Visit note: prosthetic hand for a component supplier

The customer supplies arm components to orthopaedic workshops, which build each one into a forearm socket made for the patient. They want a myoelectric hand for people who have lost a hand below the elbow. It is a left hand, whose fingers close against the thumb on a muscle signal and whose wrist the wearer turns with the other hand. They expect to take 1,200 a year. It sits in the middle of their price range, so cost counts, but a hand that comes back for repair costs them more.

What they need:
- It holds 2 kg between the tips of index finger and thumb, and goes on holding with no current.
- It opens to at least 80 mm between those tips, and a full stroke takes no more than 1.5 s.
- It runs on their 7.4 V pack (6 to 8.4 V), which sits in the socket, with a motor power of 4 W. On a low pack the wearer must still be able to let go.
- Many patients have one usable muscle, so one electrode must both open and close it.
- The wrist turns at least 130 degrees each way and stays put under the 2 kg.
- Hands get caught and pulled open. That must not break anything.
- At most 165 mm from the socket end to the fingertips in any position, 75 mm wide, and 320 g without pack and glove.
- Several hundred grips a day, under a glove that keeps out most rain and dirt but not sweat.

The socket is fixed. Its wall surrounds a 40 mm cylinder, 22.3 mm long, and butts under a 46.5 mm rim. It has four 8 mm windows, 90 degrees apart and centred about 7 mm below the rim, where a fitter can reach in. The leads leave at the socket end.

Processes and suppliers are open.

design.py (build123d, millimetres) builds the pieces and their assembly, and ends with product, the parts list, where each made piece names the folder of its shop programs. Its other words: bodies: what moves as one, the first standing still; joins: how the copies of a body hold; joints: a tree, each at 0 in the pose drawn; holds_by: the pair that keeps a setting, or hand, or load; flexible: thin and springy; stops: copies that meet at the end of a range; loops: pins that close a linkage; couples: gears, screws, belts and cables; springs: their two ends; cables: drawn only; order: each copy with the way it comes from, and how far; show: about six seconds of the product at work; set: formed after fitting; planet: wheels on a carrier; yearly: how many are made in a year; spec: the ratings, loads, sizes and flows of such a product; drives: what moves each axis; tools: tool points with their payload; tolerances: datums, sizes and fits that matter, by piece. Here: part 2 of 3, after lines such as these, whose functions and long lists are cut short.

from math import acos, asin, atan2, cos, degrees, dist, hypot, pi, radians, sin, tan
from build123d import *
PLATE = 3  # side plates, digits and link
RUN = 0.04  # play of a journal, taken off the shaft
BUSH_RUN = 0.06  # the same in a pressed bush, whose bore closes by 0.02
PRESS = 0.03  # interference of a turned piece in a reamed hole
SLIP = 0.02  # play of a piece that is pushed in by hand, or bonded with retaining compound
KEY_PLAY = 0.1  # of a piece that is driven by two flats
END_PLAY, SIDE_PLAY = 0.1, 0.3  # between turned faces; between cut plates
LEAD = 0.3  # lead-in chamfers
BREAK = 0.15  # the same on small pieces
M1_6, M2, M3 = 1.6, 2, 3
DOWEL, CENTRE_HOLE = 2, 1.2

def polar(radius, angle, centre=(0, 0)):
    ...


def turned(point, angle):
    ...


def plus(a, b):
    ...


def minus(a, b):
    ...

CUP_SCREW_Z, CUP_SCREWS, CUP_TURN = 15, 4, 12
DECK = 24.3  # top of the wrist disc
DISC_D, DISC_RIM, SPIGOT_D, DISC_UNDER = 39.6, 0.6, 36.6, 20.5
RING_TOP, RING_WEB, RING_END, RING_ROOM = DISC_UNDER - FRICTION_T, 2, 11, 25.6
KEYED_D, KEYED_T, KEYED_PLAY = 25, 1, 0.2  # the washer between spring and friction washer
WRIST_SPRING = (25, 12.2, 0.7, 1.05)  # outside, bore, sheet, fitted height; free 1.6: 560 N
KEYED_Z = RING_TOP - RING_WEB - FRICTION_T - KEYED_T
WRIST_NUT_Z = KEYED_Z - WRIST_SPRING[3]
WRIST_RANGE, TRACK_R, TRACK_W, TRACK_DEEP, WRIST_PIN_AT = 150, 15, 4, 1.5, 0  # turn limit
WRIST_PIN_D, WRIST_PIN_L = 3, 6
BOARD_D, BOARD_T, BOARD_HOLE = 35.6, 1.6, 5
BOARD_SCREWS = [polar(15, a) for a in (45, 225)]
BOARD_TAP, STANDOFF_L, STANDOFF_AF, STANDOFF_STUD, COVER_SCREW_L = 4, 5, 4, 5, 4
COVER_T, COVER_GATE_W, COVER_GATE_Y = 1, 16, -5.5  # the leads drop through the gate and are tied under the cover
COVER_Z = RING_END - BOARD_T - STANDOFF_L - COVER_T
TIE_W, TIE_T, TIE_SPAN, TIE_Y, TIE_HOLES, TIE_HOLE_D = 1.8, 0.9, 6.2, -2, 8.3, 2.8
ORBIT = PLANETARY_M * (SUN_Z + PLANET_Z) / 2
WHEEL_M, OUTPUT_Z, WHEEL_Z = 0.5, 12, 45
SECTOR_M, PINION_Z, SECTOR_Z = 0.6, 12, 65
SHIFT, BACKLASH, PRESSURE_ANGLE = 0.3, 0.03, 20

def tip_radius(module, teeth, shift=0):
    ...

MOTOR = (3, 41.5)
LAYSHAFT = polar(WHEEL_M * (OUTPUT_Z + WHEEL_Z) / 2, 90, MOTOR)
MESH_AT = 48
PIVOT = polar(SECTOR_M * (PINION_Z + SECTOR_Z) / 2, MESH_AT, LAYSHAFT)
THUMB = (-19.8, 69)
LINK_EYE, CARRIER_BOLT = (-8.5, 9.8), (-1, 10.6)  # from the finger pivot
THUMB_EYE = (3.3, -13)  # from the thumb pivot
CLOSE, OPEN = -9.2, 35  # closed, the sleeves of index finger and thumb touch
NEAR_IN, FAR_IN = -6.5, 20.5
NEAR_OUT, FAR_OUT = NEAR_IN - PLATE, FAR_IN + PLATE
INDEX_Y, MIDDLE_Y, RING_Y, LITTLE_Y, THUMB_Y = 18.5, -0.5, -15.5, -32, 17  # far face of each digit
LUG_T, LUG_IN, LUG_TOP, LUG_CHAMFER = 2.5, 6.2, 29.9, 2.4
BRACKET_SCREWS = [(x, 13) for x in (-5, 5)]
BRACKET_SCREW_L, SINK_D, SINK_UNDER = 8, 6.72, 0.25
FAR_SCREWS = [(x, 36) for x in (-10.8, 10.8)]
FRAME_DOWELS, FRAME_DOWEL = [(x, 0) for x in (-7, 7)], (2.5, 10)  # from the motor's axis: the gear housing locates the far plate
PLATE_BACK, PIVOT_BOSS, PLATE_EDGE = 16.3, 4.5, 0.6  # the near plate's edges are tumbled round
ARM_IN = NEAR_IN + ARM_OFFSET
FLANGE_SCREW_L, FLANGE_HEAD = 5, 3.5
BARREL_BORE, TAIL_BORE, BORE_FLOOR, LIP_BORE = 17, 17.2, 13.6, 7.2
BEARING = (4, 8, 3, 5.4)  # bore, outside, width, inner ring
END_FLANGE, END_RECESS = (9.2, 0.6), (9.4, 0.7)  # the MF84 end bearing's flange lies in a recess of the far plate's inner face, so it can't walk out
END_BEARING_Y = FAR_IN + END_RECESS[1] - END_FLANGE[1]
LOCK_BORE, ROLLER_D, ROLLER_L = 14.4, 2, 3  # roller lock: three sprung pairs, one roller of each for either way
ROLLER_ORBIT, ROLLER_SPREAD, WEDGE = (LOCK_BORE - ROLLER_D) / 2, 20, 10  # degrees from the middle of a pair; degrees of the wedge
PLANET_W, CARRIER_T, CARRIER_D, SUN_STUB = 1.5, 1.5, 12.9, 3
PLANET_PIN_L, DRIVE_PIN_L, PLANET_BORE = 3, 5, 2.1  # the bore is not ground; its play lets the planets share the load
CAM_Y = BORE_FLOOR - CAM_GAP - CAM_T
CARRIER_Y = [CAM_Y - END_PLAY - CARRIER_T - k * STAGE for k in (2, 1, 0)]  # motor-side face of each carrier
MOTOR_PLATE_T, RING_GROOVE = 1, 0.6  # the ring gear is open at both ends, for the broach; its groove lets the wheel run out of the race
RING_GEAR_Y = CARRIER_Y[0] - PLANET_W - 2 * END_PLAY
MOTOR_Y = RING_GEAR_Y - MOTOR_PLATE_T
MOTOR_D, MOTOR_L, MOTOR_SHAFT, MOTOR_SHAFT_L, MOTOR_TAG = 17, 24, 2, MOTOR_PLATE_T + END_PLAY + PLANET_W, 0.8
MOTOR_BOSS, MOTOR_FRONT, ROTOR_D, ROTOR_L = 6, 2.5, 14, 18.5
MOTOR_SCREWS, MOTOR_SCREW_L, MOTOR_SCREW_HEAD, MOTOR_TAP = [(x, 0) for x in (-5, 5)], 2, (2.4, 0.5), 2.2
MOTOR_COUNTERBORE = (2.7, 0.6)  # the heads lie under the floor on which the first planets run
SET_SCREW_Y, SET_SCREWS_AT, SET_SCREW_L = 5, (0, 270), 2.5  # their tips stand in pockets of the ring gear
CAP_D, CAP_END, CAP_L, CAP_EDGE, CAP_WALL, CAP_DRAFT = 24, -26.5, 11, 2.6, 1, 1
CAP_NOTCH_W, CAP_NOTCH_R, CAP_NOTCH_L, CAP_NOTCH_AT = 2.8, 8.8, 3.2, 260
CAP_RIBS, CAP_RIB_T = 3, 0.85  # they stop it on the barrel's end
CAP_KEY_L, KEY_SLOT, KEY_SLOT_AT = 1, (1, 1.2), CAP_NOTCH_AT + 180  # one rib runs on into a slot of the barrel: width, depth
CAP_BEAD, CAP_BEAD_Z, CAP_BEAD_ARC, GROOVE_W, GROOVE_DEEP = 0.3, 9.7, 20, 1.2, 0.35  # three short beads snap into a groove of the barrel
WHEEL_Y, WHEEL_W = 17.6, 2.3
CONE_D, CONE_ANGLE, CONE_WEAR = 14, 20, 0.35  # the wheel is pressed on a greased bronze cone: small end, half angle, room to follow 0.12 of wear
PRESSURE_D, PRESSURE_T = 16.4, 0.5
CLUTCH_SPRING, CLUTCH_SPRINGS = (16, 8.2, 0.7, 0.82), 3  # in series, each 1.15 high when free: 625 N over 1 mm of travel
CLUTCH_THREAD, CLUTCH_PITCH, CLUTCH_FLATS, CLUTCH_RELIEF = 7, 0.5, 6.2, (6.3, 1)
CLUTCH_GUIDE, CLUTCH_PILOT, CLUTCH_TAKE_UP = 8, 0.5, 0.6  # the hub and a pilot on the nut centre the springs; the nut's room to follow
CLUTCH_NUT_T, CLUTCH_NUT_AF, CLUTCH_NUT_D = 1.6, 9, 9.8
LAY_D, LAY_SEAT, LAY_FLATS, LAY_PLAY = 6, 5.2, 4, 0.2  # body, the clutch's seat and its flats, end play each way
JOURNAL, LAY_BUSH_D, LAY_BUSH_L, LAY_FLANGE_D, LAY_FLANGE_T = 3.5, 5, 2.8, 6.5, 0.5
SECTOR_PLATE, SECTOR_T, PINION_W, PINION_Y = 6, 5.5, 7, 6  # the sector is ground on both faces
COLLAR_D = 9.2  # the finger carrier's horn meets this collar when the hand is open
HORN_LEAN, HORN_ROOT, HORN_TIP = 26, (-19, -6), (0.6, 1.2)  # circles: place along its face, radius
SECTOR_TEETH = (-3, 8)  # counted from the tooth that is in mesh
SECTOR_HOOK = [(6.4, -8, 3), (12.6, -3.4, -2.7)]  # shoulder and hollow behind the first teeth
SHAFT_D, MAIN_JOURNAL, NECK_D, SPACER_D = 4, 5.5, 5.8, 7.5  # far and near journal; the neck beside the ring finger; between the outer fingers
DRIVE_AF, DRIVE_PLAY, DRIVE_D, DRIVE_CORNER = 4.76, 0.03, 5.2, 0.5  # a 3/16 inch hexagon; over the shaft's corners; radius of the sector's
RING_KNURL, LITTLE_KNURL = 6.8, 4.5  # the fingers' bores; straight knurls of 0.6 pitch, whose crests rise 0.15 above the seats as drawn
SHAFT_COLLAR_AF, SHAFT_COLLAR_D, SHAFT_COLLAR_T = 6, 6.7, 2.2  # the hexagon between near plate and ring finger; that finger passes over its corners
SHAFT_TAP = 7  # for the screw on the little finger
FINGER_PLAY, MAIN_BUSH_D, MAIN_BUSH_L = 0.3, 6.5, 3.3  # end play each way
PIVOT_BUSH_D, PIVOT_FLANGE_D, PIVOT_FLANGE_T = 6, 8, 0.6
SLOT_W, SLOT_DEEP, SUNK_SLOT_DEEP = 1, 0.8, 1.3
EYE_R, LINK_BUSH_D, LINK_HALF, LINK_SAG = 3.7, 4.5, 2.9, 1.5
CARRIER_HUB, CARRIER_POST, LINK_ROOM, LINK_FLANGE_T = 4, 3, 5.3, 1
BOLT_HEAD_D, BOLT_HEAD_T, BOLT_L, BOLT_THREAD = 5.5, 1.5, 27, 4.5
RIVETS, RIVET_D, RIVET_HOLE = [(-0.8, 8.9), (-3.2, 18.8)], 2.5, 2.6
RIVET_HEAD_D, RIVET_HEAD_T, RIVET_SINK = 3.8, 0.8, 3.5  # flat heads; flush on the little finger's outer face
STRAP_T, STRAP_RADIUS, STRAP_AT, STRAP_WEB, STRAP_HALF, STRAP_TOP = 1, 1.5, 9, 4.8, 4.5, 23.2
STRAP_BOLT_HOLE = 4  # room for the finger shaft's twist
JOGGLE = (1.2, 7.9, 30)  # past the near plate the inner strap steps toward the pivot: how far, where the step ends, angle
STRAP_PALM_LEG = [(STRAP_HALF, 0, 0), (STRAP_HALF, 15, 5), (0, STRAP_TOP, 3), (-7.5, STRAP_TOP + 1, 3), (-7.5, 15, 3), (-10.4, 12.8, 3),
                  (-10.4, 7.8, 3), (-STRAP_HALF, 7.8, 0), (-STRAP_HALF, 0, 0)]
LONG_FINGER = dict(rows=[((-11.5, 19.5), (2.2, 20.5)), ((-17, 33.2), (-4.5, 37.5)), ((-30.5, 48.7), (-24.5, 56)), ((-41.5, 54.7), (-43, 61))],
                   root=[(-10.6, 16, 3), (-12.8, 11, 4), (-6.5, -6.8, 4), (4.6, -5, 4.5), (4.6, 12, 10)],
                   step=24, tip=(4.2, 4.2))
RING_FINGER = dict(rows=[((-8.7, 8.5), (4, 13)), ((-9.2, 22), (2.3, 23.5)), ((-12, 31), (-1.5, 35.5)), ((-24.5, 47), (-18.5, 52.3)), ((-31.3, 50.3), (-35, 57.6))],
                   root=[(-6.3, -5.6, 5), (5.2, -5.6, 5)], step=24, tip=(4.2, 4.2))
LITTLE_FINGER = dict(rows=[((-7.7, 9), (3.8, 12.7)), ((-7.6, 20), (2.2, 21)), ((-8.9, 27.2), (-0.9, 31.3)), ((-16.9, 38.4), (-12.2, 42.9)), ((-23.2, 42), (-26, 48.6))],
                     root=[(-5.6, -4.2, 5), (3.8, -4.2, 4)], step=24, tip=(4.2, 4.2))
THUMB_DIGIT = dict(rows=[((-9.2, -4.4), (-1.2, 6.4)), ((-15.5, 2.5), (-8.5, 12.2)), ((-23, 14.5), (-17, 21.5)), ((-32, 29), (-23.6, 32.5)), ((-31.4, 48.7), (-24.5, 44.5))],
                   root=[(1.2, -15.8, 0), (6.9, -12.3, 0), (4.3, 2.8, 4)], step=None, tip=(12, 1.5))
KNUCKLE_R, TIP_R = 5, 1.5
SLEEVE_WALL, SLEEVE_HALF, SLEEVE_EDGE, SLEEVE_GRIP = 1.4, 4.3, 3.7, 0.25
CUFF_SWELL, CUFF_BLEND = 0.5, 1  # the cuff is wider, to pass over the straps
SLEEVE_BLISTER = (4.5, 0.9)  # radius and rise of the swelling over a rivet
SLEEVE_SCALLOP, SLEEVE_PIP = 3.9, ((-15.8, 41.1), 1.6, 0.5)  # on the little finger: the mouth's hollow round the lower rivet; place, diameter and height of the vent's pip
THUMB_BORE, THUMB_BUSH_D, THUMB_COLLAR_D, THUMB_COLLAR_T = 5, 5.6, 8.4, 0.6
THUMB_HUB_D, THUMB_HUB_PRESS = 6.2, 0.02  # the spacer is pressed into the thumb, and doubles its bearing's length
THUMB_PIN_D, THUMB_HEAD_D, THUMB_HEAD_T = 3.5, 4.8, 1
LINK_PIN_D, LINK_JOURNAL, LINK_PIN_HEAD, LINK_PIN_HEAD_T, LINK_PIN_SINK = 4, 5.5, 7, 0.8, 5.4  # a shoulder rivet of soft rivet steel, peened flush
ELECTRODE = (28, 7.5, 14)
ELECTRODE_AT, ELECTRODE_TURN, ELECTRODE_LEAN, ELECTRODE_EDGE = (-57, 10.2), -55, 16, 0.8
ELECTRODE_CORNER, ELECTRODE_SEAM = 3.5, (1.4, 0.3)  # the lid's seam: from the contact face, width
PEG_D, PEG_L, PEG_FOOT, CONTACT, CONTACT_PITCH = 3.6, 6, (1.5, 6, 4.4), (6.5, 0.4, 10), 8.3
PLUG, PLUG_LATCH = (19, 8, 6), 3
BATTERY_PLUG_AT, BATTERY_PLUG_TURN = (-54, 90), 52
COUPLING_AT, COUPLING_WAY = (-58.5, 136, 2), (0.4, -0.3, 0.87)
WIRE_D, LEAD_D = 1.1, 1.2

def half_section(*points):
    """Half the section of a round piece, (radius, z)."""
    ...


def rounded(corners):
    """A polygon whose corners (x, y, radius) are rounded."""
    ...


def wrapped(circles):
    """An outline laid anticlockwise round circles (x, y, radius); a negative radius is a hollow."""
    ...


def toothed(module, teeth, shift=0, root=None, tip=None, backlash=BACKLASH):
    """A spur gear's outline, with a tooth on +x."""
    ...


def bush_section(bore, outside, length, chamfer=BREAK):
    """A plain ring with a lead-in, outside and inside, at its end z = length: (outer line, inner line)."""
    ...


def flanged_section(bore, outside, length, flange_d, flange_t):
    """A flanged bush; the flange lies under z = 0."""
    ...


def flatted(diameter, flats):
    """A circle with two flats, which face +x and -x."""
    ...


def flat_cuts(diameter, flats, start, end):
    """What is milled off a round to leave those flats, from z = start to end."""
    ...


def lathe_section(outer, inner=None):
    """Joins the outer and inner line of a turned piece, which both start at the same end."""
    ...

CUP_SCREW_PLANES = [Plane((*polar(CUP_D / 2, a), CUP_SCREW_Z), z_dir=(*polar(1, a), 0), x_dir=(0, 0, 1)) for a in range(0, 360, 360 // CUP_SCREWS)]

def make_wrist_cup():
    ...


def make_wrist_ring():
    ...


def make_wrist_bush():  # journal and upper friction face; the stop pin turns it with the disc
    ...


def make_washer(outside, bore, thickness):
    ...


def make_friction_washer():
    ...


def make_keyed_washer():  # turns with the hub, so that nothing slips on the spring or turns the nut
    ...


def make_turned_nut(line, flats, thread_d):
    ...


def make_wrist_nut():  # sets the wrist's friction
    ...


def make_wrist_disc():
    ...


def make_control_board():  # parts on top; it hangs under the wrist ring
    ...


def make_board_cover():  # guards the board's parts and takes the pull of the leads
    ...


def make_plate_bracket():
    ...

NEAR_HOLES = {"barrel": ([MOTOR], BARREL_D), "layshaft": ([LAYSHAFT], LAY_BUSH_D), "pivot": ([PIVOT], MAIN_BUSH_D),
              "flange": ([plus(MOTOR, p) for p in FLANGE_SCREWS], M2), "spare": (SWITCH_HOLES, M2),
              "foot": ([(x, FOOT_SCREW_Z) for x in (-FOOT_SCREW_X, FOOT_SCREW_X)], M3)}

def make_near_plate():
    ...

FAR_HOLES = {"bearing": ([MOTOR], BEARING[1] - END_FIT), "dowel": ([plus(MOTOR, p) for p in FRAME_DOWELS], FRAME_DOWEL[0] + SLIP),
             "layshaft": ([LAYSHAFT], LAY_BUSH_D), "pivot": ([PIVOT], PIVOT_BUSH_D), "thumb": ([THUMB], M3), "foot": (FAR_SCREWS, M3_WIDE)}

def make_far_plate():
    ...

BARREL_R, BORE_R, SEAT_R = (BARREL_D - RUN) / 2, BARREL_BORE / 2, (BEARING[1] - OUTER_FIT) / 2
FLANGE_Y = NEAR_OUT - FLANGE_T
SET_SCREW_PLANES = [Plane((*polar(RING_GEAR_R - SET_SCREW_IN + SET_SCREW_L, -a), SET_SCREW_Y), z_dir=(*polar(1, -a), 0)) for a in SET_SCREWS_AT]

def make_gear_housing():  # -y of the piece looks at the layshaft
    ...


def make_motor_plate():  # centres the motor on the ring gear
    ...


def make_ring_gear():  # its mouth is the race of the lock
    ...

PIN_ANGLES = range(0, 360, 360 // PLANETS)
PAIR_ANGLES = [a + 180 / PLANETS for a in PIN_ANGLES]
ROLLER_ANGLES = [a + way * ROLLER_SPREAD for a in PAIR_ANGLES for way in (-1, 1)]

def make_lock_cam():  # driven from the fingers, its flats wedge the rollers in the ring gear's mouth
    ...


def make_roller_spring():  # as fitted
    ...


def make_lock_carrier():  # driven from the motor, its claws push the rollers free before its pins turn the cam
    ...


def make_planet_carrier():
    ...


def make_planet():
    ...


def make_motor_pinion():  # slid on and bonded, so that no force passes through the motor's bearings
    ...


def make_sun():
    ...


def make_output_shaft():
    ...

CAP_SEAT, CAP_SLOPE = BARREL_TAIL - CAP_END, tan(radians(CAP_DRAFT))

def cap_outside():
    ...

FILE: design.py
def cap_room():
    bore, crest = BARREL_R + 2 * RUN, BARREL_R - CAP_BEAD
    corners = [(0, CAP_WALL, 0), (bore - CAP_BEAD_Z * CAP_SLOPE, CAP_WALL, 1.2), (bore, CAP_BEAD_Z, 0), (bore + 0.1, CAP_L, 0), (0, CAP_L, 0)]
    bead = half_section((BARREL_R + CAP_BEAD, CAP_BEAD_Z - CAP_BEAD), (crest, CAP_BEAD_Z + CAP_BEAD), (crest, CAP_BEAD_Z + CAP_BEAD + 0.1), (BARREL_R + CAP_BEAD, CAP_L))
    with BuildPart() as room:
        revolve(Plane.XZ * rounded(corners), Axis.Z)
        for k in range(CAP_RIBS):  # each bead's back bears on the groove's edge at 45 degrees, and draws the cap onto its ribs
            revolve(Rot(0, 0, k * 360 / CAP_RIBS - CAP_BEAD_ARC / 2) * bead, Axis.Z, CAP_BEAD_ARC, mode=Mode.SUBTRACT)
        for count, length in ((CAP_RIBS, CAP_SEAT), (1, CAP_SEAT + CAP_KEY_L)):
            with BuildSketch():
                with PolarLocations(BARREL_R, count, KEY_SLOT_AT - CAP_NOTCH_AT):
                    Rectangle(2.4, CAP_RIB_T)
            extrude(amount=length, taper=CAP_DRAFT, mode=Mode.SUBTRACT)
    return room.part


def cap_notch():
    with BuildPart() as notch:
        with BuildSketch():
            with Locations((CAP_NOTCH_R, 0)):
                Rectangle(CAP_D / 4, CAP_NOTCH_W, align=(Align.MIN, Align.CENTER))
        extrude(amount=CAP_NOTCH_L, taper=4)
    return notch.part


def make_motor_cap():
    with BuildPart() as cap:
        add(cap_outside())
        add(cap_room(), mode=Mode.SUBTRACT)
        add(cap_notch(), mode=Mode.SUBTRACT)
    return cap.part


# ================================================================ layshaft
JOURNAL_R, LAY_TURN = (JOURNAL - BUSH_RUN) / 2, MESH_AT + 180 / PINION_Z
LAY_ENDS = (NEAR_OUT + 3 * LAY_PLAY, FAR_OUT - LAY_PLAY)  # the near end stays clear of the motor's flange
LAY_SHOULDERS = (NEAR_IN + LAY_FLANGE_T + LAY_PLAY, FAR_IN - LAY_FLANGE_T - LAY_PLAY)
PRESSURE_Y = WHEEL_Y - PRESSURE_T
CLUTCH_NUT_Y = PRESSURE_Y - CLUTCH_SPRINGS * CLUTCH_SPRING[3]
HUB_FROM, GUIDE_Y = CLUTCH_NUT_Y - 2 * CLUTCH_NUT_T - CLUTCH_PILOT - END_PLAY, CLUTCH_NUT_Y + CLUTCH_PILOT + CLUTCH_TAKE_UP
HUB_KEY_Y, CONE_Y, HUB_TO = GUIDE_Y + 0.5, WHEEL_Y + CONE_WEAR, LAY_SHOULDERS[1] - END_PLAY
LAY_FLATS_Y, SEAT_D = HUB_KEY_Y - 0.2, LAY_SEAT - SLIP
LAY_SHAFT = [(JOURNAL_R - LEAD, LAY_ENDS[0]), (JOURNAL_R, LAY_ENDS[0] + LEAD), (JOURNAL_R, LAY_SHOULDERS[0]), (LAY_D / 2, LAY_SHOULDERS[0]),
             (LAY_D / 2, HUB_FROM), (SEAT_D / 2, HUB_FROM), (SEAT_D / 2, LAY_SHOULDERS[1] - LEAD), (SEAT_D / 2 - LEAD, LAY_SHOULDERS[1]),
             (JOURNAL_R, LAY_SHOULDERS[1]), (JOURNAL_R, LAY_ENDS[1] - LEAD), (JOURNAL_R - LEAD, LAY_ENDS[1])]


def make_layshaft():  # the sector's pinion is cut on it
    with BuildPart() as shaft:
        centres = [(CENTRE_HOLE / 2, LAY_ENDS[0]), (0, LAY_ENDS[0] + CENTRE_HOLE / 2), (0, LAY_ENDS[1] - CENTRE_HOLE / 2), (CENTRE_HOLE / 2, LAY_ENDS[1])]
        revolve(lathe_section(LAY_SHAFT, centres), Axis.Z)
        extrude(Pos(0, 0, PINION_Y - PINION_W) * toothed(SECTOR_M, PINION_Z, SHIFT), PINION_W, dir=(0, 0, 1))
        add(flat_cuts(LAY_SEAT, LAY_FLATS - KEY_PLAY, LAY_FLATS_Y, LAY_SHOULDERS[1]), mode=Mode.SUBTRACT)
    return shaft.part


def cone_radius(y):
    return CONE_D / 2 + (y - WHEEL_Y) * tan(radians(CONE_ANGLE))


CLUTCH_HUB = [(CLUTCH_THREAD / 2 - LEAD, HUB_FROM), (CLUTCH_THREAD / 2, HUB_FROM + LEAD), (CLUTCH_THREAD / 2, GUIDE_Y), (CLUTCH_GUIDE / 2, GUIDE_Y),
              (CLUTCH_GUIDE / 2, CONE_Y), (cone_radius(CONE_Y), CONE_Y), (cone_radius(HUB_TO), HUB_TO)]


def make_clutch_hub():  # centred by its round bore and driven by the flats behind it
    with BuildPart() as hub:
        revolve(lathe_section(CLUTCH_HUB), Axis.Z)
        with BuildSketch(Plane.XY.offset(GUIDE_Y)):
            Circle(CLUTCH_GUIDE)
            Circle(CLUTCH_RELIEF[0] / 2, mode=Mode.SUBTRACT)
        extrude(amount=-CLUTCH_RELIEF[1], mode=Mode.SUBTRACT)
        with Locations((0, 0, HUB_FROM)):
            Cylinder(LAY_SEAT / 2, HUB_KEY_Y - HUB_FROM, align=(Align.CENTER, Align.CENTER, Align.MIN), mode=Mode.SUBTRACT)
        extrude(Pos(0, 0, HUB_KEY_Y) * flatted(LAY_SEAT, LAY_FLATS), HUB_TO - HUB_KEY_Y, mode=Mode.SUBTRACT)
        add(flat_cuts(CLUTCH_GUIDE, CLUTCH_FLATS, HUB_FROM, CONE_Y), mode=Mode.SUBTRACT)
    return hub.part


WHEEL_BORE = [(cone_radius(WHEEL_Y + z), z) for z in (WHEEL_W, 0)]


def make_clutch_wheel():
    with BuildPart() as wheel:
        extrude(toothed(WHEEL_M, WHEEL_Z, -SHIFT), WHEEL_W, dir=(0, 0, 1))
        revolve(lathe_section(WHEEL_BORE), Axis.Z, mode=Mode.SUBTRACT)
    return wheel.part


def make_pressure_plate():  # turns with the hub, so that nothing slips on the springs
    with BuildPart() as plate:
        with BuildSketch():
            Circle(PRESSURE_D / 2)
            add(flatted(CLUTCH_GUIDE + KEYED_PLAY, CLUTCH_FLATS + KEYED_PLAY), mode=Mode.SUBTRACT)
        extrude(amount=PRESSURE_T)
    return plate.part


CLUTCH_NUT = [(CLUTCH_GUIDE / 2, -CLUTCH_PILOT), (CLUTCH_GUIDE / 2, 0), (CLUTCH_NUT_AF / 2, 0), (CLUTCH_NUT_D / 2, BREAK), (CLUTCH_NUT_D / 2, CLUTCH_NUT_T)]


def make_clutch_nut():  # its corners are turned down to pass the gear housing
    return make_turned_nut(CLUTCH_NUT, CLUTCH_NUT_AF, CLUTCH_THREAD)


STOP_COLLAR = bush_section(LAY_D + 0.15, COLLAR_D, HUB_FROM - PINION_Y - 2 * END_PLAY)


def make_stop_collar():
    with BuildPart() as collar:
        revolve(lathe_section(*STOP_COLLAR), Axis.Z)
    return collar.part


LAY_BUSH = flanged_section(JOURNAL, LAY_BUSH_D + PRESS, LAY_BUSH_L, LAY_FLANGE_D, LAY_FLANGE_T)


def make_layshaft_bush():
    with BuildPart() as bush:
        revolve(lathe_section(*LAY_BUSH), Axis.Z)
    return bush.part


# ================================================================ fingers (z of each piece points to the little finger)
SECTOR_AT, SECTOR_TIP = MESH_AT + 180, tip_radius(SECTOR_M, SECTOR_Z, -SHIFT)
BOLT_HOLE = M3 + 0.1
LONG_HOLES = [((0, 0), MAIN_JOURNAL), (LINK_EYE, BOLT_HOLE), (CARRIER_BOLT, BOLT_HOLE)]
SECTOR_HOLES = [(turned(place, -SECTOR_AT), d) for place, d in LONG_HOLES[1:]]
COLLAR_AT, HORN_AT = turned(minus(LAYSHAFT, PIVOT), OPEN), SECTOR_AT + OPEN + HORN_LEAN  # the collar as the open fingers see it
HORN = [(*polar(COLLAR_D / 2 + radius, HORN_AT + 90, polar(along, HORN_AT, COLLAR_AT)), radius) for along, radius in (HORN_ROOT, HORN_TIP)]
CARRIER_OUTLINE = [(0, 0, PIVOT_BOSS), (*CARRIER_BOLT, CARRIER_POST), (*LINK_EYE, EYE_R - 0.2), *HORN]
CARRIER_BRIDGE = [(0, 0, CARRIER_HUB), (*CARRIER_BOLT, CARRIER_POST)]


def sector_blank():
    """The sector before its teeth are cut; the tooth that is in mesh lies on +x."""
    first, last = ((k + way / 2) * 360 / SECTOR_Z for k, way in zip(SECTOR_TEETH, (-1, 1)))
    (eye, _), (bolt, _) = SECTOR_HOLES
    with BuildSketch() as blank:
        add(wrapped([(*polar(SECTOR_TIP - 3, first), 0), (*polar(SECTOR_TIP - 3, last), 0), (0, 0, PIVOT_BOSS), (*bolt, CARRIER_POST),
                     (*eye, EYE_R - 0.2), *SECTOR_HOOK]))
        with BuildLine():
            Polyline(polar(SECTOR_TIP, first), polar(SECTOR_TIP - 3, first), polar(SECTOR_TIP - 3, last), polar(SECTOR_TIP, last))
            RadiusArc(polar(SECTOR_TIP, last), polar(SECTOR_TIP, first), SECTOR_TIP)
        make_face()
    return blank.face()


def make_sector():
    with BuildPart() as sector:
        extrude(sector_blank(), SECTOR_T, dir=(0, 0, 1))
        extrude(toothed(SECTOR_M, SECTOR_Z, -SHIFT), SECTOR_T, dir=(0, 0, 1), mode=Mode.INTERSECT)
        for place, diameter in SECTOR_HOLES:
            with Locations(place):
                Hole(diameter / 2)
        with BuildSketch() as hexagon:
            RegularPolygon(DRIVE_AF / 2, 6, major_radius=False)
            fillet(hexagon.vertices(), DRIVE_CORNER)
        extrude(amount=SECTOR_T, mode=Mode.SUBTRACT)
    return sector.part


CARRIER_L = INDEX_Y - PLATE - MIDDLE_Y - SECTOR_T
RING_HOLES, LITTLE_HOLES = ([((0, 0), d), *[(p, RIVET_HOLE) for p in RIVETS]] for d in (RING_KNURL, LITTLE_KNURL))


def make_finger_carrier():
    with BuildPart() as carrier:
        extrude(wrapped(CARRIER_BRIDGE), LINK_ROOM)
        extrude(Pos(0, 0, LINK_ROOM) * wrapped(CARRIER_OUTLINE), CARRIER_L - LINK_ROOM)
        for place, diameter in LONG_HOLES:
            with Locations(place):
                Hole(diameter / 2)
    return carrier.part


def digit_outline(digit):
    rows = digit["rows"]
    radii = [0, *[KNUCKLE_R] * (len(rows) - 2), TIP_R]
    left, right = ([(*row[side], r) for row, r in zip(rows, radii)] for side in (0, 1))
    return rounded([*left[::-1], *digit["root"], *right])


def make_finger(digit, holes):
    with BuildPart() as finger:
        extrude(digit_outline(digit), PLATE)
        for place, diameter in holes:
            with Locations(place):
                Hole(diameter / 2)
    return finger.part


def make_long_finger():  # index and middle finger
    return make_finger(LONG_FINGER, LONG_HOLES)


def make_ring_finger():
    return make_finger(RING_FINGER, RING_HOLES)


def make_little_finger():
    with BuildPart() as finger:
        add(make_finger(LITTLE_FINGER, LITTLE_HOLES))
        with Locations(*[(*place, PLATE) for place in RIVETS]):
            CounterSinkHole(RIVET_HOLE / 2, RIVET_SINK / 2, depth=PLATE, counter_sink_angle=90)
    return finger.part


def thumb_outline():
    with BuildSketch() as outline:
        add(digit_outline(THUMB_DIGIT))
        with Locations(THUMB_EYE):
            Circle(EYE_R)
    return outline.face()

def make_thumb():
    with BuildPart() as thumb:
        extrude(thumb_outline(), PLATE)
        Hole(THUMB_HUB_D / 2)
        with Locations(Plane((*THUMB_EYE, 0), z_dir=(0, 0, -1))):
            CounterSinkHole(LINK_PIN_D / 2, LINK_PIN_SINK / 2, depth=PLATE, counter_sink_angle=90)
    return thumb.part


def sleeve_outline(digit, swell=0):
    """The digit's rows, each widened by the wall, and the last moved on to the tip."""
    rows, wall = [[Vector(*p) for p in row] for row in digit["rows"]], SLEEVE_WALL + swell
    sides = []
    for side, way in ((0, 90), (1, -90)):
        line = [row[side] for row in rows]
        runs = [(b - a).normalized() for a, b in zip(line, line[1:])]
        outs = [run.rotate(Axis.Z, way) for run in runs]
        mouth, tip = ((row[side] - row[1 - side]).normalized() for row in (rows[0], rows[-1]))
        moves = [mouth / mouth.dot(outs[0]), *[(a + b) / (1 + a.dot(b)) for a, b in zip(outs, outs[1:])], tip / tip.dot(outs[-1])]
        points = [p + move * wall for p, move in zip(line, moves)]
        points[-1] += runs[-1] * digit["tip"][side]
        radii = [0, *[KNUCKLE_R + SLEEVE_WALL] * (len(rows) - 2), SLEEVE_EDGE + 0.1]
        sides.append([(p.X, p.Y, r) for p, r in zip(points, radii)])
    return rounded(sides[0][::-1] + sides[1])


def sleeve_body(digit, swell=0):
    mouth = (Vector(*digit["rows"][0][0]) + Vector(*digit["rows"][0][1])) / 2
    with BuildPart() as body:
        extrude(sleeve_outline(digit, swell), SLEEVE_HALF + swell, both=True)
        rim = body.faces().sort_by_distance(mouth).filter_by(Axis.Z, reverse=True)[0].edges()
        fillet([e for e in body.edges().filter_by(Plane.XY) if e not in rim], SLEEVE_EDGE)
    return body.part


def sleeve_cuff(digit):
    with BuildPart() as cuff:
        add(sleeve_body(digit, CUFF_SWELL))
        split(bisect_by=Plane.XZ.offset(-digit["step"] - CUFF_BLEND), keep=Keep.TOP)
        fillet(cuff.faces().sort_by(Axis.Y)[-1].edges(), 0.8 * CUFF_SWELL)
    return cuff.part


def sleeve_skin(digit, rivet=None):
    with BuildPart() as skin:
        add(sleeve_body(digit))
        if digit["step"]:
            add(sleeve_cuff(digit))
        if rivet:
            (radius, rise), crown = SLEEVE_BLISTER, SLEEVE_HALF + CUFF_SWELL + SLEEVE_BLISTER[1]
            with BuildSketch(Plane.XZ):
                with BuildLine():
                    Polyline((0, crown), (0, 0), (radius, 0), (radius, crown - 3 * rise))
                    TangentArc((0, crown), (radius, crown - 3 * rise), tangent=(1, 0))
                make_face()
                mirror(about=Plane.XZ)
            add(Pos(*rivet) * revolve(axis=Axis.Z, mode=Mode.PRIVATE))
        if digit is LITTLE_FINGER:
            place, diameter, height = SLEEVE_PIP
            with Locations(place):
                Cylinder(diameter / 2, SLEEVE_HALF + height, align=(Align.CENTER, Align.CENTER, Align.MIN))
            with Locations(RIVETS[0]):
                Cylinder(SLEEVE_SCALLOP, 4 * SLEEVE_HALF, mode=Mode.SUBTRACT)
    return skin.part


def sleeve_room(digit, rivet=None):
    """The sleeve's hollow: thinner than the digit, so that it grips, with room at the mouth for straps and rivet heads."""
    with BuildPart() as room:
        extrude(digit_outline(digit), PLATE / 2 - SLEEVE_GRIP, both=True)
        if digit["step"]:
            with BuildSketch():
                add(digit_outline(digit))
                Rectangle(100, 2 * digit["step"], mode=Mode.INTERSECT)
            extrude(amount=PLATE / 2 + STRAP_T, both=True)
        if rivet:
            with Locations(rivet):
                Cylinder(RIVET_HEAD_D / 2 + 0.2, PLATE + 2 * STRAP_T + 2 * RIVET_HEAD_T)
    return room.part


def make_sleeve(digit, rivet=None):
    with BuildPart() as sleeve:
        add(sleeve_skin(digit, rivet))
        add(sleeve_room(digit, rivet), mode=Mode.SUBTRACT)
    return sleeve.part


def make_long_finger_sleeve():
    return make_sleeve(LONG_FINGER)


def make_ring_finger_sleeve():
    return make_sleeve(RING_FINGER, RIVETS[1])


def make_little_finger_sleeve():
    return make_sleeve(LITTLE_FINGER, RIVETS[1])


def make_thumb_sleeve():
    return make_sleeve(THUMB_DIGIT)


STRAP_LEG = [(STRAP_HALF, 0, 0), (STRAP_HALF, STRAP_TOP, STRAP_HALF - 0.5), (-STRAP_HALF, STRAP_TOP, STRAP_HALF - 0.5), (-STRAP_HALF, 0, 0)]
STRAP_BEND_END = STRAP_WEB + STRAP_T + STRAP_RADIUS
STRAP_RIVETS = [(turned(p, -STRAP_AT), RIVET_HOLE) for p in RIVETS]
STRAP_BOLTS = [(turned(p, -STRAP_AT), STRAP_BOLT_HOLE) for p in (LINK_EYE, CARRIER_BOLT)]
INNER_STRAP = (MIDDLE_Y - PLATE - RING_Y, STRAP_PALM_LEG, STRAP_BOLTS, JOGGLE)  # width, first leg, its holes, the step in its web
OUTER_STRAP = (RING_Y - PLATE - LITTLE_Y, STRAP_LEG, STRAP_RIVETS, None)


def strap_leg(corners):
    return rounded([(x, y or STRAP_BEND_END, r) for x, y, r in corners])


def strap_bends(width, joggle):
    """The corners of a strap's middle line: (y, z, angle)."""
    web, (drop, end, angle) = STRAP_WEB + STRAP_T / 2, joggle or (0, 0, 0)
    step = [(web, end - drop / tan(radians(angle)), -angle), (web - drop, end, angle)] if joggle else []
    return [(web, STRAP_T / 2, 90), *step, (web - drop, width - STRAP_T / 2, 90)]


def strap_section(width, joggle):
    bends, sides, leg = strap_bends(width, joggle), [], STRAP_BEND_END + LEAD
    for out in (STRAP_T / 2, -STRAP_T / 2):
        heading, corners = 180, [(leg, STRAP_T / 2 - out, 0)]
        for y, z, angle in bends:
            corners.append((*polar(out / cos(radians(angle / 2)), heading - angle / 2 + 90, (y, z)), STRAP_RADIUS + STRAP_T * (out * angle > 0)))
            heading -= angle
        sides.append([*corners, (leg, width - STRAP_T / 2 + out, 0)])
    return rounded(sides[0] + sides[1][::-1])


def make_strap(width, first_leg, first_holes, joggle):
    """A U of sheet between two fingers; its legs point along y."""
    with BuildPart() as strap:
        extrude(Plane.YZ * strap_section(width, joggle), STRAP_HALF, both=True)
        for z, leg, holes in ((0, first_leg, first_holes), (width - STRAP_T, STRAP_LEG, STRAP_RIVETS)):
            with BuildSketch(Plane.XY.offset(z)):
                add(strap_leg(leg))
                for place, diameter in holes:
                    with Locations(place):
                        Circle(diameter / 2, mode=Mode.SUBTRACT)
            extrude(amount=STRAP_T)
    return strap.part


def make_inner_strap():
    return make_strap(*INNER_STRAP)


def make_outer_strap():
    return make_strap(*OUTER_STRAP)


SHAFT_ENDS, SPACER = (LITTLE_Y - PLATE + 2 * END_PLAY, FAR_OUT - 2 * END_PLAY), (LITTLE_Y, RING_Y - PLATE)
SHAFT_COLLAR_Y = NEAR_IN - MAIN_BUSH_L - FINGER_PLAY
SHAFT_COLLAR, DRIVE = (SHAFT_COLLAR_Y - SHAFT_COLLAR_T, SHAFT_COLLAR_Y), (MIDDLE_Y - 2 * SIDE_PLAY, MIDDLE_Y + SECTOR_T - SIDE_PLAY)
FAR_JOURNAL_R, MAIN_JOURNAL_R = (SHAFT_D - BUSH_RUN) / 2, (MAIN_JOURNAL - BUSH_RUN) / 2
RING_SEAT_R, LITTLE_SEAT_R = (RING_KNURL + PRESS) / 2, (LITTLE_KNURL + PRESS) / 2
FINGER_SHAFT = [(FAR_JOURNAL_R - LEAD, SHAFT_ENDS[1]), (FAR_JOURNAL_R, SHAFT_ENDS[1] - LEAD), (FAR_JOURNAL_R, DRIVE[1]),
                (DRIVE_D / 2 - LEAD, DRIVE[1]), (DRIVE_D / 2, DRIVE[1] - LEAD), (DRIVE_D / 2, DRIVE[0]), (MAIN_JOURNAL_R, DRIVE[0] - LEAD), (MAIN_JOURNAL_R, SHAFT_COLLAR[1]),
                (SHAFT_COLLAR_D / 2, SHAFT_COLLAR[1]), (SHAFT_COLLAR_D / 2, SHAFT_COLLAR[0]), (NECK_D / 2, SHAFT_COLLAR[0]), (NECK_D / 2, RING_Y),
                (RING_SEAT_R - BREAK, RING_Y), (RING_SEAT_R, RING_Y - LEAD), (RING_SEAT_R, SPACER[1]), (SPACER_D / 2, SPACER[1]), (SPACER_D / 2, SPACER[0]),
                (LITTLE_SEAT_R, SPACER[0]), (LITTLE_SEAT_R, SHAFT_ENDS[0] + LEAD), (LITTLE_SEAT_R - BREAK, SHAFT_ENDS[0])]
SHAFT_HEXAGONS = [(DRIVE_AF - DRIVE_PLAY, *DRIVE), (SHAFT_COLLAR_AF, *SHAFT_COLLAR)]  # across flats, from, to


def make_finger_shaft():  # one piece with the spacer between the outer fingers
    with BuildPart() as shaft:
        tail, tip = SHAFT_ENDS
        bores = [(CENTRE_HOLE / 2, tip), (0, tip - CENTRE_HOLE / 2), (0, tail + SHAFT_TAP), (M3 / 2, tail + SHAFT_TAP), (M3 / 2, tail)]
        revolve(lathe_section(FINGER_SHAFT, bores), Axis.Z)
        for flats, start, end in SHAFT_HEXAGONS:
            with BuildSketch(Plane.XY.offset(start)):
                Circle(SPACER_D)
                RegularPolygon(flats / 2, 6, major_radius=False, mode=Mode.SUBTRACT)
            extrude(amount=end - start, mode=Mode.SUBTRACT)
    return shaft.part


def screw_line(head_d, head_t, shank_d, shank_l, thread_d, length, sunk=False):
    """The outline of a shouldered screw, from its tip to the top of its head; z = 0 is under the head."""
    step = [(thread_d / 2, -shank_l), (shank_d / 2 - BREAK, -shank_l), (shank_d / 2, BREAK - shank_l)] if shank_d > thread_d else []
    return [(thread_d / 2 - LEAD, -length), (thread_d / 2, LEAD - length), *step, (shank_d / 2, 0),
            (head_d / 2, (head_d - shank_d) / 2 if sunk else 0), (head_d / 2, head_t)]


def make_slotted(line, deep=SLOT_DEEP):
    with BuildPart() as screw:
        revolve(lathe_section(line), Axis.Z)
        with Locations((0, 0, line[-1][1])):
            Box(4 * line[-1][0], SLOT_W, 2 * deep, mode=Mode.SUBTRACT)
    return screw.part


FINGER_BOLT = screw_line(BOLT_HEAD_D, BOLT_HEAD_T, M3, 0, M3, BOLT_L)
THUMB_PIN_Y = ARM_IN - PLATE + THUMB_HEAD_T
THUMB_PIN = screw_line(THUMB_HEAD_D, THUMB_HEAD_T, THUMB_PIN_D - RUN, FAR_IN - THUMB_PIN_Y - 1.5, M3, FAR_OUT - THUMB_PIN_Y, sunk=True)


def make_finger_bolt():  # it clamps fingers, carrier and sector, and carries the grip between them
    return make_slotted(FINGER_BOLT)


def make_thumb_pin():
    return make_slotted(THUMB_PIN, SUNK_SLOT_DEEP)


PIVOT_BUSH = flanged_section(SHAFT_D, PIVOT_BUSH_D + PRESS, PLATE, PIVOT_FLANGE_D, PIVOT_FLANGE_T)
MAIN_BUSH = flanged_section(MAIN_JOURNAL, MAIN_BUSH_D + PRESS, MAIN_BUSH_L, PIVOT_FLANGE_D, MIDDLE_Y - PLATE - FINGER_PLAY - NEAR_IN)
SLEEVE_L, SLEEVE_PILOT_R, SLEEVE_SEAT_R = CARRIER_L + PLATE - END_PLAY, (MAIN_JOURNAL - SLIP) / 2, (MAIN_JOURNAL + PRESS) / 2
PIVOT_SLEEVE = ([(SLEEVE_PILOT_R - LEAD, SLEEVE_L), (SLEEVE_PILOT_R, SLEEVE_L - LEAD), (SLEEVE_PILOT_R, CARRIER_L - END_PLAY),
                 (SLEEVE_SEAT_R, CARRIER_L - END_PLAY - LEAD), (SLEEVE_SEAT_R, 0)],
                [(SHAFT_D / 2, SLEEVE_L), (SHAFT_D / 2, 0)])
LINK_BUSH = flanged_section(BOLT_HOLE, LINK_BUSH_D - RUN, LINK_ROOM - LINK_FLANGE_T, 2 * EYE_R - 1, LINK_FLANGE_T)
THUMB_COLLAR_Y = THUMB_Y - PLATE - SIDE_PLAY / 2
THUMB_BUSH = ([((THUMB_BORE - RUN) / 2 - BREAK, FAR_IN), ((THUMB_BORE - RUN) / 2, FAR_IN - BREAK), ((THUMB_BORE - RUN) / 2, THUMB_COLLAR_Y), (THUMB_COLLAR_D / 2, THUMB_COLLAR_Y),
               (THUMB_COLLAR_D / 2, THUMB_COLLAR_Y - THUMB_COLLAR_T), (THUMB_BUSH_D / 2, THUMB_COLLAR_Y - THUMB_COLLAR_T), (THUMB_BUSH_D / 2, ARM_IN)],
              [(THUMB_PIN_D / 2, FAR_IN), (THUMB_PIN_D / 2, ARM_IN)])
THUMB_SPACER = flanged_section(THUMB_BORE, THUMB_HUB_D + THUMB_HUB_PRESS, PLATE, PIVOT_FLANGE_D, FAR_IN - THUMB_Y - SIDE_PLAY / 2)
LINK_PIN_L = 2 * PLATE + SIDE_PLAY
LINK_PIN = [(LINK_PIN_SINK / 2, -LINK_PIN_L), (LINK_PIN_D / 2, (LINK_PIN_SINK - LINK_PIN_D) / 2 - LINK_PIN_L), (LINK_PIN_D / 2, PLATE - LINK_PIN_L),
            ((LINK_JOURNAL - RUN) / 2, PLATE - LINK_PIN_L), ((LINK_JOURNAL - RUN) / 2, 0), (LINK_PIN_HEAD / 2, 0), (LINK_PIN_HEAD / 2, LINK_PIN_HEAD_T)]


def make_pivot_bush():
    with BuildPart() as bush:
        revolve(lathe_section(*PIVOT_BUSH), Axis.Z)
    return bush.part


def make_pivot_sleeve():  # pressed flush into the carrier; its end centres the index finger
    with BuildPart() as sleeve:
        revolve(lathe_section(*PIVOT_SLEEVE), Axis.Z)
    return sleeve.part


def make_locating_bush():
    with BuildPart() as bush:
        revolve(lathe_section(*MAIN_BUSH), Axis.Z)
    return bush.part


def make_link_bush():
    with BuildPart() as bush:
        revolve(lathe_section(*LINK_BUSH), Axis.Z)
    return bush.part


def make_thumb_bush():
    with BuildPart() as bush:
        revolve(lathe_section(*THUMB_BUSH), Axis.Z)
    return bush.part


def make_thumb_spacer():
    with BuildPart() as spacer:
        revolve(lathe_section(*THUMB_SPACER), Axis.Z)
    return spacer.part


def make_link_pin():  # as peened
    with BuildPart() as pin:
        revolve(lathe_section(LINK_PIN), Axis.Z)
    return pin.part


LINK_FROM, LINK_TO = plus(THUMB, THUMB_EYE), plus(PIVOT, LINK_EYE)
LINK_L, LINK_AT = dist(LINK_FROM, LINK_TO), degrees(atan2(LINK_TO[1] - LINK_FROM[1], LINK_TO[0] - LINK_FROM[0]))
LINK_HOLES = [((0, 0), LINK_JOURNAL), ((LINK_L, 0), LINK_BUSH_D)]


def link_outline():
    with BuildSketch() as outline:
        with BuildLine():
            ThreePointArc((0, -EYE_R), (LINK_L / 2, -LINK_SAG - LINK_HALF), (LINK_L, -EYE_R))
            ThreePointArc((LINK_L, -EYE_R), (LINK_L + EYE_R, 0), polar(EYE_R, 108, (LINK_L, 0)))
            ThreePointArc(polar(EYE_R, 108, (LINK_L, 0)), (LINK_L / 2, LINK_HALF - LINK_SAG), polar(EYE_R, 72))
            ThreePointArc(polar(EYE_R, 72), (-EYE_R, 0), (0, -EYE_R))
        make_face()
    return outline.face()


def make_link():
    with BuildPart() as link:
        extrude(link_outline(), PLATE, dir=(0, 0, 1))
        for place, diameter in LINK_HOLES:
            with Locations(place):
                Hole(diameter / 2)
    return link.part


# ================================================================ bought pieces
def cross_recess(size, deep):
    with BuildPart() as recess:
        with BuildSketch():
            Rectangle(size, size / 4)
            Rectangle(size / 4, size)
        extrude(amount=-deep)
        revolve(half_section((0, 0), (size / 2, 0), (size / 5, -deep), (0, -deep)), Axis.Z, mode=Mode.INTERSECT)
    return recess.part


def make_pan_screw(d, length, head_d, head_t):
    with BuildPart() as screw:
        with BuildSketch(Plane.XZ):
            with BuildLine():
                Polyline((head_d / 2, 0.45 * head_t), (head_d / 2, 0), (d / 2, 0), (d / 2, 0.12 * d - length), (0.38 * d, -length), (0, -length), (0, head_t), (0.28 * head_d, head_t))
                RadiusArc((0.28 * head_d, head_t), (head_d / 2, 0.45 * head_t), 0.7 * head_t)
            make_face()
        revolve(axis=Axis.Z)
        add(Pos(0, 0, head_t) * cross_recess(0.6 * head_d, 0.7 * head_t), mode=Mode.SUBTRACT)
    return screw.part


def make_countersunk_screw(d, length, head_d, socket=None):
    with BuildPart() as screw:
        revolve(lathe_section([(0.4 * d, -length), (d / 2, 0.1 * d - length), (d / 2, (d - head_d) / 2), (head_d / 2, 0)]), Axis.Z)
        if socket:
            with BuildSketch():
                RegularPolygon(socket / 2, 6, major_radius=False)
            extrude(amount=-socket * 0.6, mode=Mode.SUBTRACT)
        else:
            add(cross_recess(0.6 * head_d, 0.5 * d), mode=Mode.SUBTRACT)
    return screw.part


def make_set_screw():
    with BuildPart() as screw:
        revolve(lathe_section([(0.38 * M2, -SET_SCREW_L), (M2 / 2, 0.12 * M2 - SET_SCREW_L), (M2 / 2, -0.12 * M2), (0.38 * M2, 0)]), Axis.Z)
        with BuildSketch():
            RegularPolygon(0.45, 6, major_radius=False)
        extrude(amount=-1, mode=Mode.SUBTRACT)
    return screw.part


def make_nut(d, flats, thickness):
    with BuildPart() as nut:
        with BuildSketch():
            RegularPolygon(flats / 2, 6, major_radius=False)
        extrude(amount=thickness)
        corner = 0.06 * flats
        revolve(lathe_section([(flats / 2, 0), (0.6 * flats, corner), (0.6 * flats, thickness - corner), (flats / 2, thickness)]), Axis.Z, mode=Mode.INTERSECT)
        Hole(d / 2)
    return nut.part


def make_dowel(d, length):
    with BuildPart() as dowel:
        Cylinder(d / 2, length, align=(Align.CENTER, Align.CENTER, Align.MIN))
        chamfer(dowel.edges().filter_by(GeomType.CIRCLE), 0.1 * d)
    return dowel.part


def make_rivet(grip, flush=False):  # as set
    head, shank = RIVET_HEAD_D / 2, RIVET_D / 2
    tail = [(RIVET_SINK / 2, -grip), (shank, RIVET_SINK / 2 - shank - grip)] if flush else [
        (head - LEAD, -grip - RIVET_HEAD_T), (head, LEAD - grip - RIVET_HEAD_T), (head, -grip), (shank, -grip)]
    with BuildPart() as rivet:
        revolve(lathe_section([*tail, (shank, 0), (head, 0), (head, RIVET_HEAD_T - LEAD), (head - LEAD, RIVET_HEAD_T)]), Axis.Z)
    return rivet.part


def make_bearing_rings(bore, outside, width, split):
    return make_washer(split, bore, width), make_washer(outside, split + 0.1, width)


def make_flanged_ring(bore, outside, width, split):
    with BuildPart() as ring:
        add(make_bearing_rings(bore, outside, width, split)[1])
        add(make_washer(END_FLANGE[0], outside, END_FLANGE[1]))
    return ring.part


def make_disc_spring(outside, bore, sheet, height):  # as fitted
    with BuildPart() as spring:
        hole, rim, land = bore / 2, outside / 2, 0.6
        revolve(half_section((hole, 0), (hole + land, 0), (rim, height - sheet), (rim, height), (rim - land, height), (hole, sheet)), Axis.Z)
    return spring.part


def make_standoff():  # the stud points to -z
    with BuildPart() as standoff:
        with BuildSketch():
            RegularPolygon(STANDOFF_AF / 2, 6, major_radius=False)
        extrude(amount=STANDOFF_L)
        Cylinder(M2 / 2, STANDOFF_STUD, align=(Align.CENTER, Align.CENTER, Align.MAX))
        with Locations((0, 0, STANDOFF_L)):
            Hole(M2 / 2, depth=COVER_SCREW_L)
    return standoff.part


def make_cable_tie():  # drawn tight round the leads and the cover, whose underside is at z = 0
    with BuildPart() as tie:
        with BuildSketch(Plane.XZ):
            with Locations((0, (COVER_T - LEAD_D) / 2)):
                RectangleRounded(TIE_SPAN + 2 * TIE_T, COVER_T + LEAD_D + 2 * TIE_T, TIE_T)
                Rectangle(TIE_SPAN, COVER_T + LEAD_D, mode=Mode.SUBTRACT)
        extrude(amount=TIE_W / 2, both=True)
        with Locations((TIE_SPAN / 2, 0, 0)):
            Box(3.5, 3.5, 3, align=(Align.MIN, Align.CENTER, Align.MAX))
    return tie.part


def make_motor():  # the face is at z = 0
    boss, shaft, rotor, back = MOTOR_PLATE_T - END_PLAY, (MOTOR_SHAFT + RUN) / 2, ROTOR_D / 2 + 0.2, -MOTOR_FRONT - ROTOR_L - 2 * END_PLAY
    with BuildPart() as motor:
        revolve(lathe_section([(MOTOR_BOSS / 2, boss), (MOTOR_BOSS / 2, 0), (MOTOR_D / 2 - LEAD, 0), (MOTOR_D / 2, -LEAD), (MOTOR_D / 2, -MOTOR_L)]), Axis.Z)
        revolve(lathe_section([(shaft, boss), (shaft, -MOTOR_FRONT), (rotor, -MOTOR_FRONT), (rotor, back), (shaft, back), (shaft, 0.9 - MOTOR_L)]), Axis.Z, mode=Mode.SUBTRACT)
        with Locations(*MOTOR_SCREWS):
            Hole(M1_6 / 2, depth=MOTOR_TAP)
        with BuildSketch(Plane.XY.offset(-MOTOR_L)):
            with GridLocations(3, 0, 2, 1):
                Rectangle(1.2, 0.4)
        extrude(amount=-MOTOR_TAG)
    return motor.part


def make_motor_rotor():
    front = -MOTOR_FRONT - END_PLAY
    with BuildPart() as rotor:
        revolve(lathe_section([(MOTOR_SHAFT / 2, MOTOR_SHAFT_L), (MOTOR_SHAFT / 2, front), (ROTOR_D / 2, front), (ROTOR_D / 2, front - ROTOR_L),
                               (MOTOR_SHAFT / 2, front - ROTOR_L), (MOTOR_SHAFT / 2, 1 - MOTOR_L)]), Axis.Z)
    return rotor.part


def make_electrode_case():  # it lies on a long edge
    (length, thick, high), (under, seam) = ELECTRODE, ELECTRODE_SEAM
    with BuildPart() as case:
        with BuildSketch(Plane.XZ):
            RectangleRounded(length, high, ELECTRODE_CORNER, align=(Align.CENTER, Align.MIN))
        extrude(amount=thick / 2, both=True)
        fillet(case.edges().group_by(Axis.Y)[0] + case.edges().group_by(Axis.Y)[-1], ELECTRODE_EDGE)
        with BuildSketch(Plane.XZ.offset(thick / 2 - under)), Locations((0, high / 2)):
            Rectangle(2 * length, 2 * high)
            RectangleRounded(length - seam, high - seam, ELECTRODE_CORNER, mode=Mode.SUBTRACT)
        extrude(amount=seam, mode=Mode.SUBTRACT)
        with Locations(*[(way * length / 2, thick / 2, high / 2) for way in (-1, 1)]):
            Box(2 * PEG_FOOT[0], 2 * PEG_FOOT[1], PEG_FOOT[2], mode=Mode.SUBTRACT)
    return case.part


def make_electrode_peg():  # its foot fills a notch in the case's end
    deep, long, wide = PEG_FOOT
    with BuildPart() as peg:
        revolve(lathe_section([(PEG_D / 2 + 0.3, 0), (PEG_D / 2, 1.2), (PEG_D / 2, PEG_L)]), Axis.Z)
        fillet(peg.edges().sort_by(Axis.Z)[-1], 1)
        with Locations((0, ELECTRODE[1] / 2, 0)):
            Box(wide, long, deep, align=(Align.CENTER, Align.MAX, Align.MAX))
    return peg.part


def make_electrode_contact():
    with BuildPart() as contact:
        with BuildSketch(Plane.XZ):
            RectangleRounded(CONTACT[0], CONTACT[2], 1.5)
        extrude(amount=CONTACT[1])
    return contact.part


def make_plug(ways, latch=0):  # the lead enters at the origin, the mouth looks along +x
    length, wide, high = PLUG
    with BuildPart() as plug:
        with BuildSketch(Plane.YZ):
            RectangleRounded(wide - 2.5, high - 1.5, 0.8)
        extrude(amount=length / 2)
        with BuildSketch(Plane.YZ.offset(0.4 * length)):
            RectangleRounded(wide, high, 1)
        extrude(amount=0.6 * length)
        with Locations((0.75 * length, 0, high / 2)):
            Box(0.4 * length, 2, 1.6)
        if latch:  # it reaches past the mouth, over the pack's socket
            with Locations((0.75 * length, 0, high / 2)):
                Box(0.25 * length + latch, wide / 2, 1.4, align=(Align.MIN, Align.CENTER, Align.MIN))
        with BuildSketch(Plane.YZ.offset(length)):
            with GridLocations((wide - 1) / ways, 0, ways, 1):
                Rectangle((wide - 1) / ways - 0.7, high - 2)
        extrude(amount=-length / 3, mode=Mode.SUBTRACT)
    return plug.part


# ================================================================ places
def capward(axis, y, turn=0):
    """On an axis (x, z) at station y, the piece's z toward the motor cap, its x turned up from +x."""
    return Pos(axis[0], y, axis[1]) * Rot(90, 0, 0) * Rot(0, 0, turn)


def farward(axis, y, turn=0):
    """The same, with the piece's z toward the far plate."""
    return Pos(axis[0], y, axis[1]) * Rot(-90, 0, 0) * Rot(0, 0, -turn)


def point(axis, y):
    return [axis[0], y, axis[1]]


ON_CUP = Rot(0, 0, CUP_TURN)
ON_BOARD = ON_CUP * Pos(0, 0, RING_END) * Rot(0, 180, 0)
ON_ELECTRODE = Location((*ELECTRODE_AT, ELECTRODE_EDGE), ELECTRODE_TURN) * Pos(0, ELECTRODE_EDGE - ELECTRODE[1] / 2) * Rot(ELECTRODE_LEAN, 0, 0) * Pos(0, ELECTRODE[1] / 2 - ELECTRODE_EDGE, -ELECTRODE_EDGE)
ON_BATTERY_PLUG = Location((*BATTERY_PLUG_AT, PLUG[2] / 2), BATTERY_PLUG_TURN)
ON_COUPLING = Plane(COUPLING_AT, x_dir=COUPLING_WAY, z_dir=Vector(COUPLING_WAY).cross(Vector(0, -1, 0))).location
PLANET_AXES = [polar(ORBIT, a, MOTOR) for a in PIN_ANGLES]
ROLLER_AXES = [polar(ROLLER_ORBIT, a, MOTOR) for a in ROLLER_ANGLES]
SPRING_PLANES = [Plane(point(polar(ROLLER_D / 2, a + 90, roller), CAM_Y + ROLLER_L / 2), z_dir=point(polar(1, a + 90), 0)) for a, roller in zip(PAIR_ANGLES, ROLLER_AXES[::2])]

if __name__ == "__main__":
    screw_m3 = make_pan_screw(M3, 6, 5.6, 2.4)
    nut_m3 = make_nut(M3, 5.5, 2.4)
    cover_screw, standoff, clutch_nut = make_pan_screw(M2, COVER_SCREW_L, 4, 1.6), make_standoff(), make_clutch_nut()
    bracket_screw = make_countersunk_screw(M3, BRACKET_SCREW_L, SINK_D, socket=2)
    flange_screw, motor_screw = make_countersunk_screw(M2, FLANGE_SCREW_L, FLANGE_HEAD), make_pan_screw(M1_6, MOTOR_SCREW_L, *MOTOR_SCREW_HEAD)
    frame_dowel, roller_spring, clutch_spring = make_dowel(*FRAME_DOWEL), make_roller_spring(), make_disc_spring(*CLUTCH_SPRING)
    set_screw, planet, sun, planet_carrier = make_set_screw(), make_planet(), make_sun(), make_planet_carrier()
    planet_pin, drive_pin, roller = make_dowel(DOWEL, PLANET_PIN_L), make_dowel(DOWEL, DRIVE_PIN_L), make_dowel(ROLLER_D, ROLLER_L)
    inner_ring, outer_ring = make_bearing_rings(*BEARING)
    lay_bush, long_finger, long_sleeve = make_layshaft_bush(), make_long_finger(), make_long_finger_sleeve()
    long_rivet, short_rivet = make_rivet(PLATE + 2 * STRAP_T), make_rivet(PLATE + STRAP_T, flush=True)
    peg, contact, electrode_plug = make_electrode_peg(), make_electrode_contact(), make_plug(3)
    strap_y = MIDDLE_Y - PLATE - STRAP_T
    assembly = Compound(children=[
        ON_CUP * make_wrist_cup(),  # Wrist cup-1
        ON_CUP * make_wrist_ring(),  # Wrist ring-1
        *[ON_CUP * plane.location * screw_m3 for plane in CUP_SCREW_PLANES],  # Cup screw
        Pos(0, 0, RING_TOP) * make_wrist_bush(),  # Wrist bush-1
        Pos(0, 0, KEYED_Z + KEYED_T) * make_friction_washer(),  # Friction washer-1
        Pos(0, 0, KEYED_Z) * make_keyed_washer(),  # Keyed washer-1
        Pos(0, 0, WRIST_NUT_Z) * make_disc_spring(*WRIST_SPRING),  # Wrist spring-1
        Pos(0, 0, WRIST_NUT_Z) * Rot(180, 0, 0) * make_wrist_nut(),  # Wrist nut-1
        ON_BOARD * make_control_board(),  # Control board-1
        *[ON_BOARD * Pos(x, -y, BOARD_T) * standoff for x, y in BOARD_SCREWS],  # Standoff
        ON_CUP * Pos(0, 0, COVER_Z) * make_board_cover(),  # Board cover-1
        *[ON_CUP * Pos(x, y, COVER_Z) * Rot(180, 0, 0) * cover_screw for x, y in BOARD_SCREWS],  # Cover screw
        ON_CUP * Pos(0, TIE_Y, COVER_Z) * make_cable_tie(),  # Cable tie-1
        Location() * make_wrist_disc(),  # Wrist disc-1
        Pos(*polar(TRACK_R, WRIST_PIN_AT), DECK - WRIST_PIN_L) * make_dowel(WRIST_PIN_D, WRIST_PIN_L),  # Wrist stop pin-1
        Location() * make_plate_bracket(),  # Plate bracket-1

        *[Pos(x, y, DISC_UNDER + SINK_UNDER) * Rot(180, 0, 0) * bracket_screw for x, y in BRACKET_SCREWS],  # Bracket screw
        capward((0, 0), NEAR_IN) * make_near_plate(),  # Near plate-1
        capward((0, 0), FAR_OUT) * make_far_plate(),  # Far plate-1
        *[capward(p, NEAR_OUT - LUG_T, 20) * screw_m3 for p in NEAR_HOLES["foot"][0]],  # Plate screw
        *[farward(p, FAR_OUT) * screw_m3 for p in FAR_SCREWS],  # Plate screw
        farward(MOTOR, 0) * make_gear_housing(),  # Gear housing-1
        *[capward(p, FLANGE_Y, 25) * flange_screw for p in NEAR_HOLES["flange"][0]],  # Flange screw
        farward(MOTOR, BORE_FLOOR) * outer_ring,  # Main bearing outer ring-1
        farward(MOTOR, BORE_FLOOR) * inner_ring,  # Main bearing inner ring-1
        farward(MOTOR, END_BEARING_Y) * make_flanged_ring(*BEARING),  # End bearing outer ring-1
        farward(MOTOR, END_BEARING_Y) * inner_ring,  # End bearing inner ring-1
        *[farward(place, BORE_FLOOR) * frame_dowel for place in FAR_HOLES["dowel"][0]],  # Frame dowel
        farward(MOTOR, 0) * make_output_shaft(),  # Output shaft-1
        farward(MOTOR, CAM_Y) * make_lock_cam(),  # Lock cam-1
        *[farward(p, CAM_Y) * roller for p in ROLLER_AXES],  # Lock roller
        *[plane.location * roller_spring for plane in SPRING_PLANES],  # Roller spring
        farward(MOTOR, CARRIER_Y[2]) * make_lock_carrier(),  # Lock carrier-1
        *[farward(p, CARRIER_Y[2] + CARRIER_T - PLANET_PIN_L) * drive_pin for p in PLANET_AXES],  # Drive pin
        farward(MOTOR, RING_GEAR_Y) * make_ring_gear(),  # Ring gear-1
        farward(MOTOR, MOTOR_Y) * make_motor_plate(),  # Motor plate-1
        *[farward(p, y - END_PLAY - PLANET_W) * planet for y in CARRIER_Y for p in PLANET_AXES],  # Planet
        *[farward(MOTOR, y) * planet_carrier for y in CARRIER_Y[:2]],  # Planet carrier
        *[farward(p, y + CARRIER_T - PLANET_PIN_L) * planet_pin for y in CARRIER_Y[:2] for p in PLANET_AXES],  # Planet pin
        *[farward(MOTOR, y + CARRIER_T) * sun for y in CARRIER_Y[:2]],  # Sun
        farward(MOTOR, MOTOR_Y) * make_motor(),  # Motor-1
        farward(MOTOR, MOTOR_Y) * make_motor_rotor(),  # Motor rotor-1
        farward(MOTOR, RING_GEAR_Y + END_PLAY) * make_motor_pinion(),  # Motor pinion-1
        *[farward(plus(MOTOR, p), RING_GEAR_Y - MOTOR_COUNTERBORE[1]) * motor_screw for p in MOTOR_SCREWS],  # Motor screw
        *[farward(MOTOR, 0) * plane.location * set_screw for plane in SET_SCREW_PLANES],  # Ring set screw
        farward(MOTOR, CAP_END, CAP_NOTCH_AT) * make_motor_cap(),  # Motor cap-1
        capward(LAYSHAFT, NEAR_IN) * lay_bush,  # Layshaft bush-1
        farward(LAYSHAFT, FAR_IN) * lay_bush,  # Layshaft bush-2
        farward(LAYSHAFT, 0, LAY_TURN) * make_layshaft(),  # Layshaft-1
        farward(LAYSHAFT, 0, LAY_TURN) * make_clutch_hub(),  # Clutch hub-1
        farward(LAYSHAFT, WHEEL_Y, 270 + 180 / WHEEL_Z) * make_clutch_wheel(),  # Clutch wheel-1
        farward(LAYSHAFT, PRESSURE_Y, LAY_TURN) * make_pressure_plate(),  # Pressure plate-1
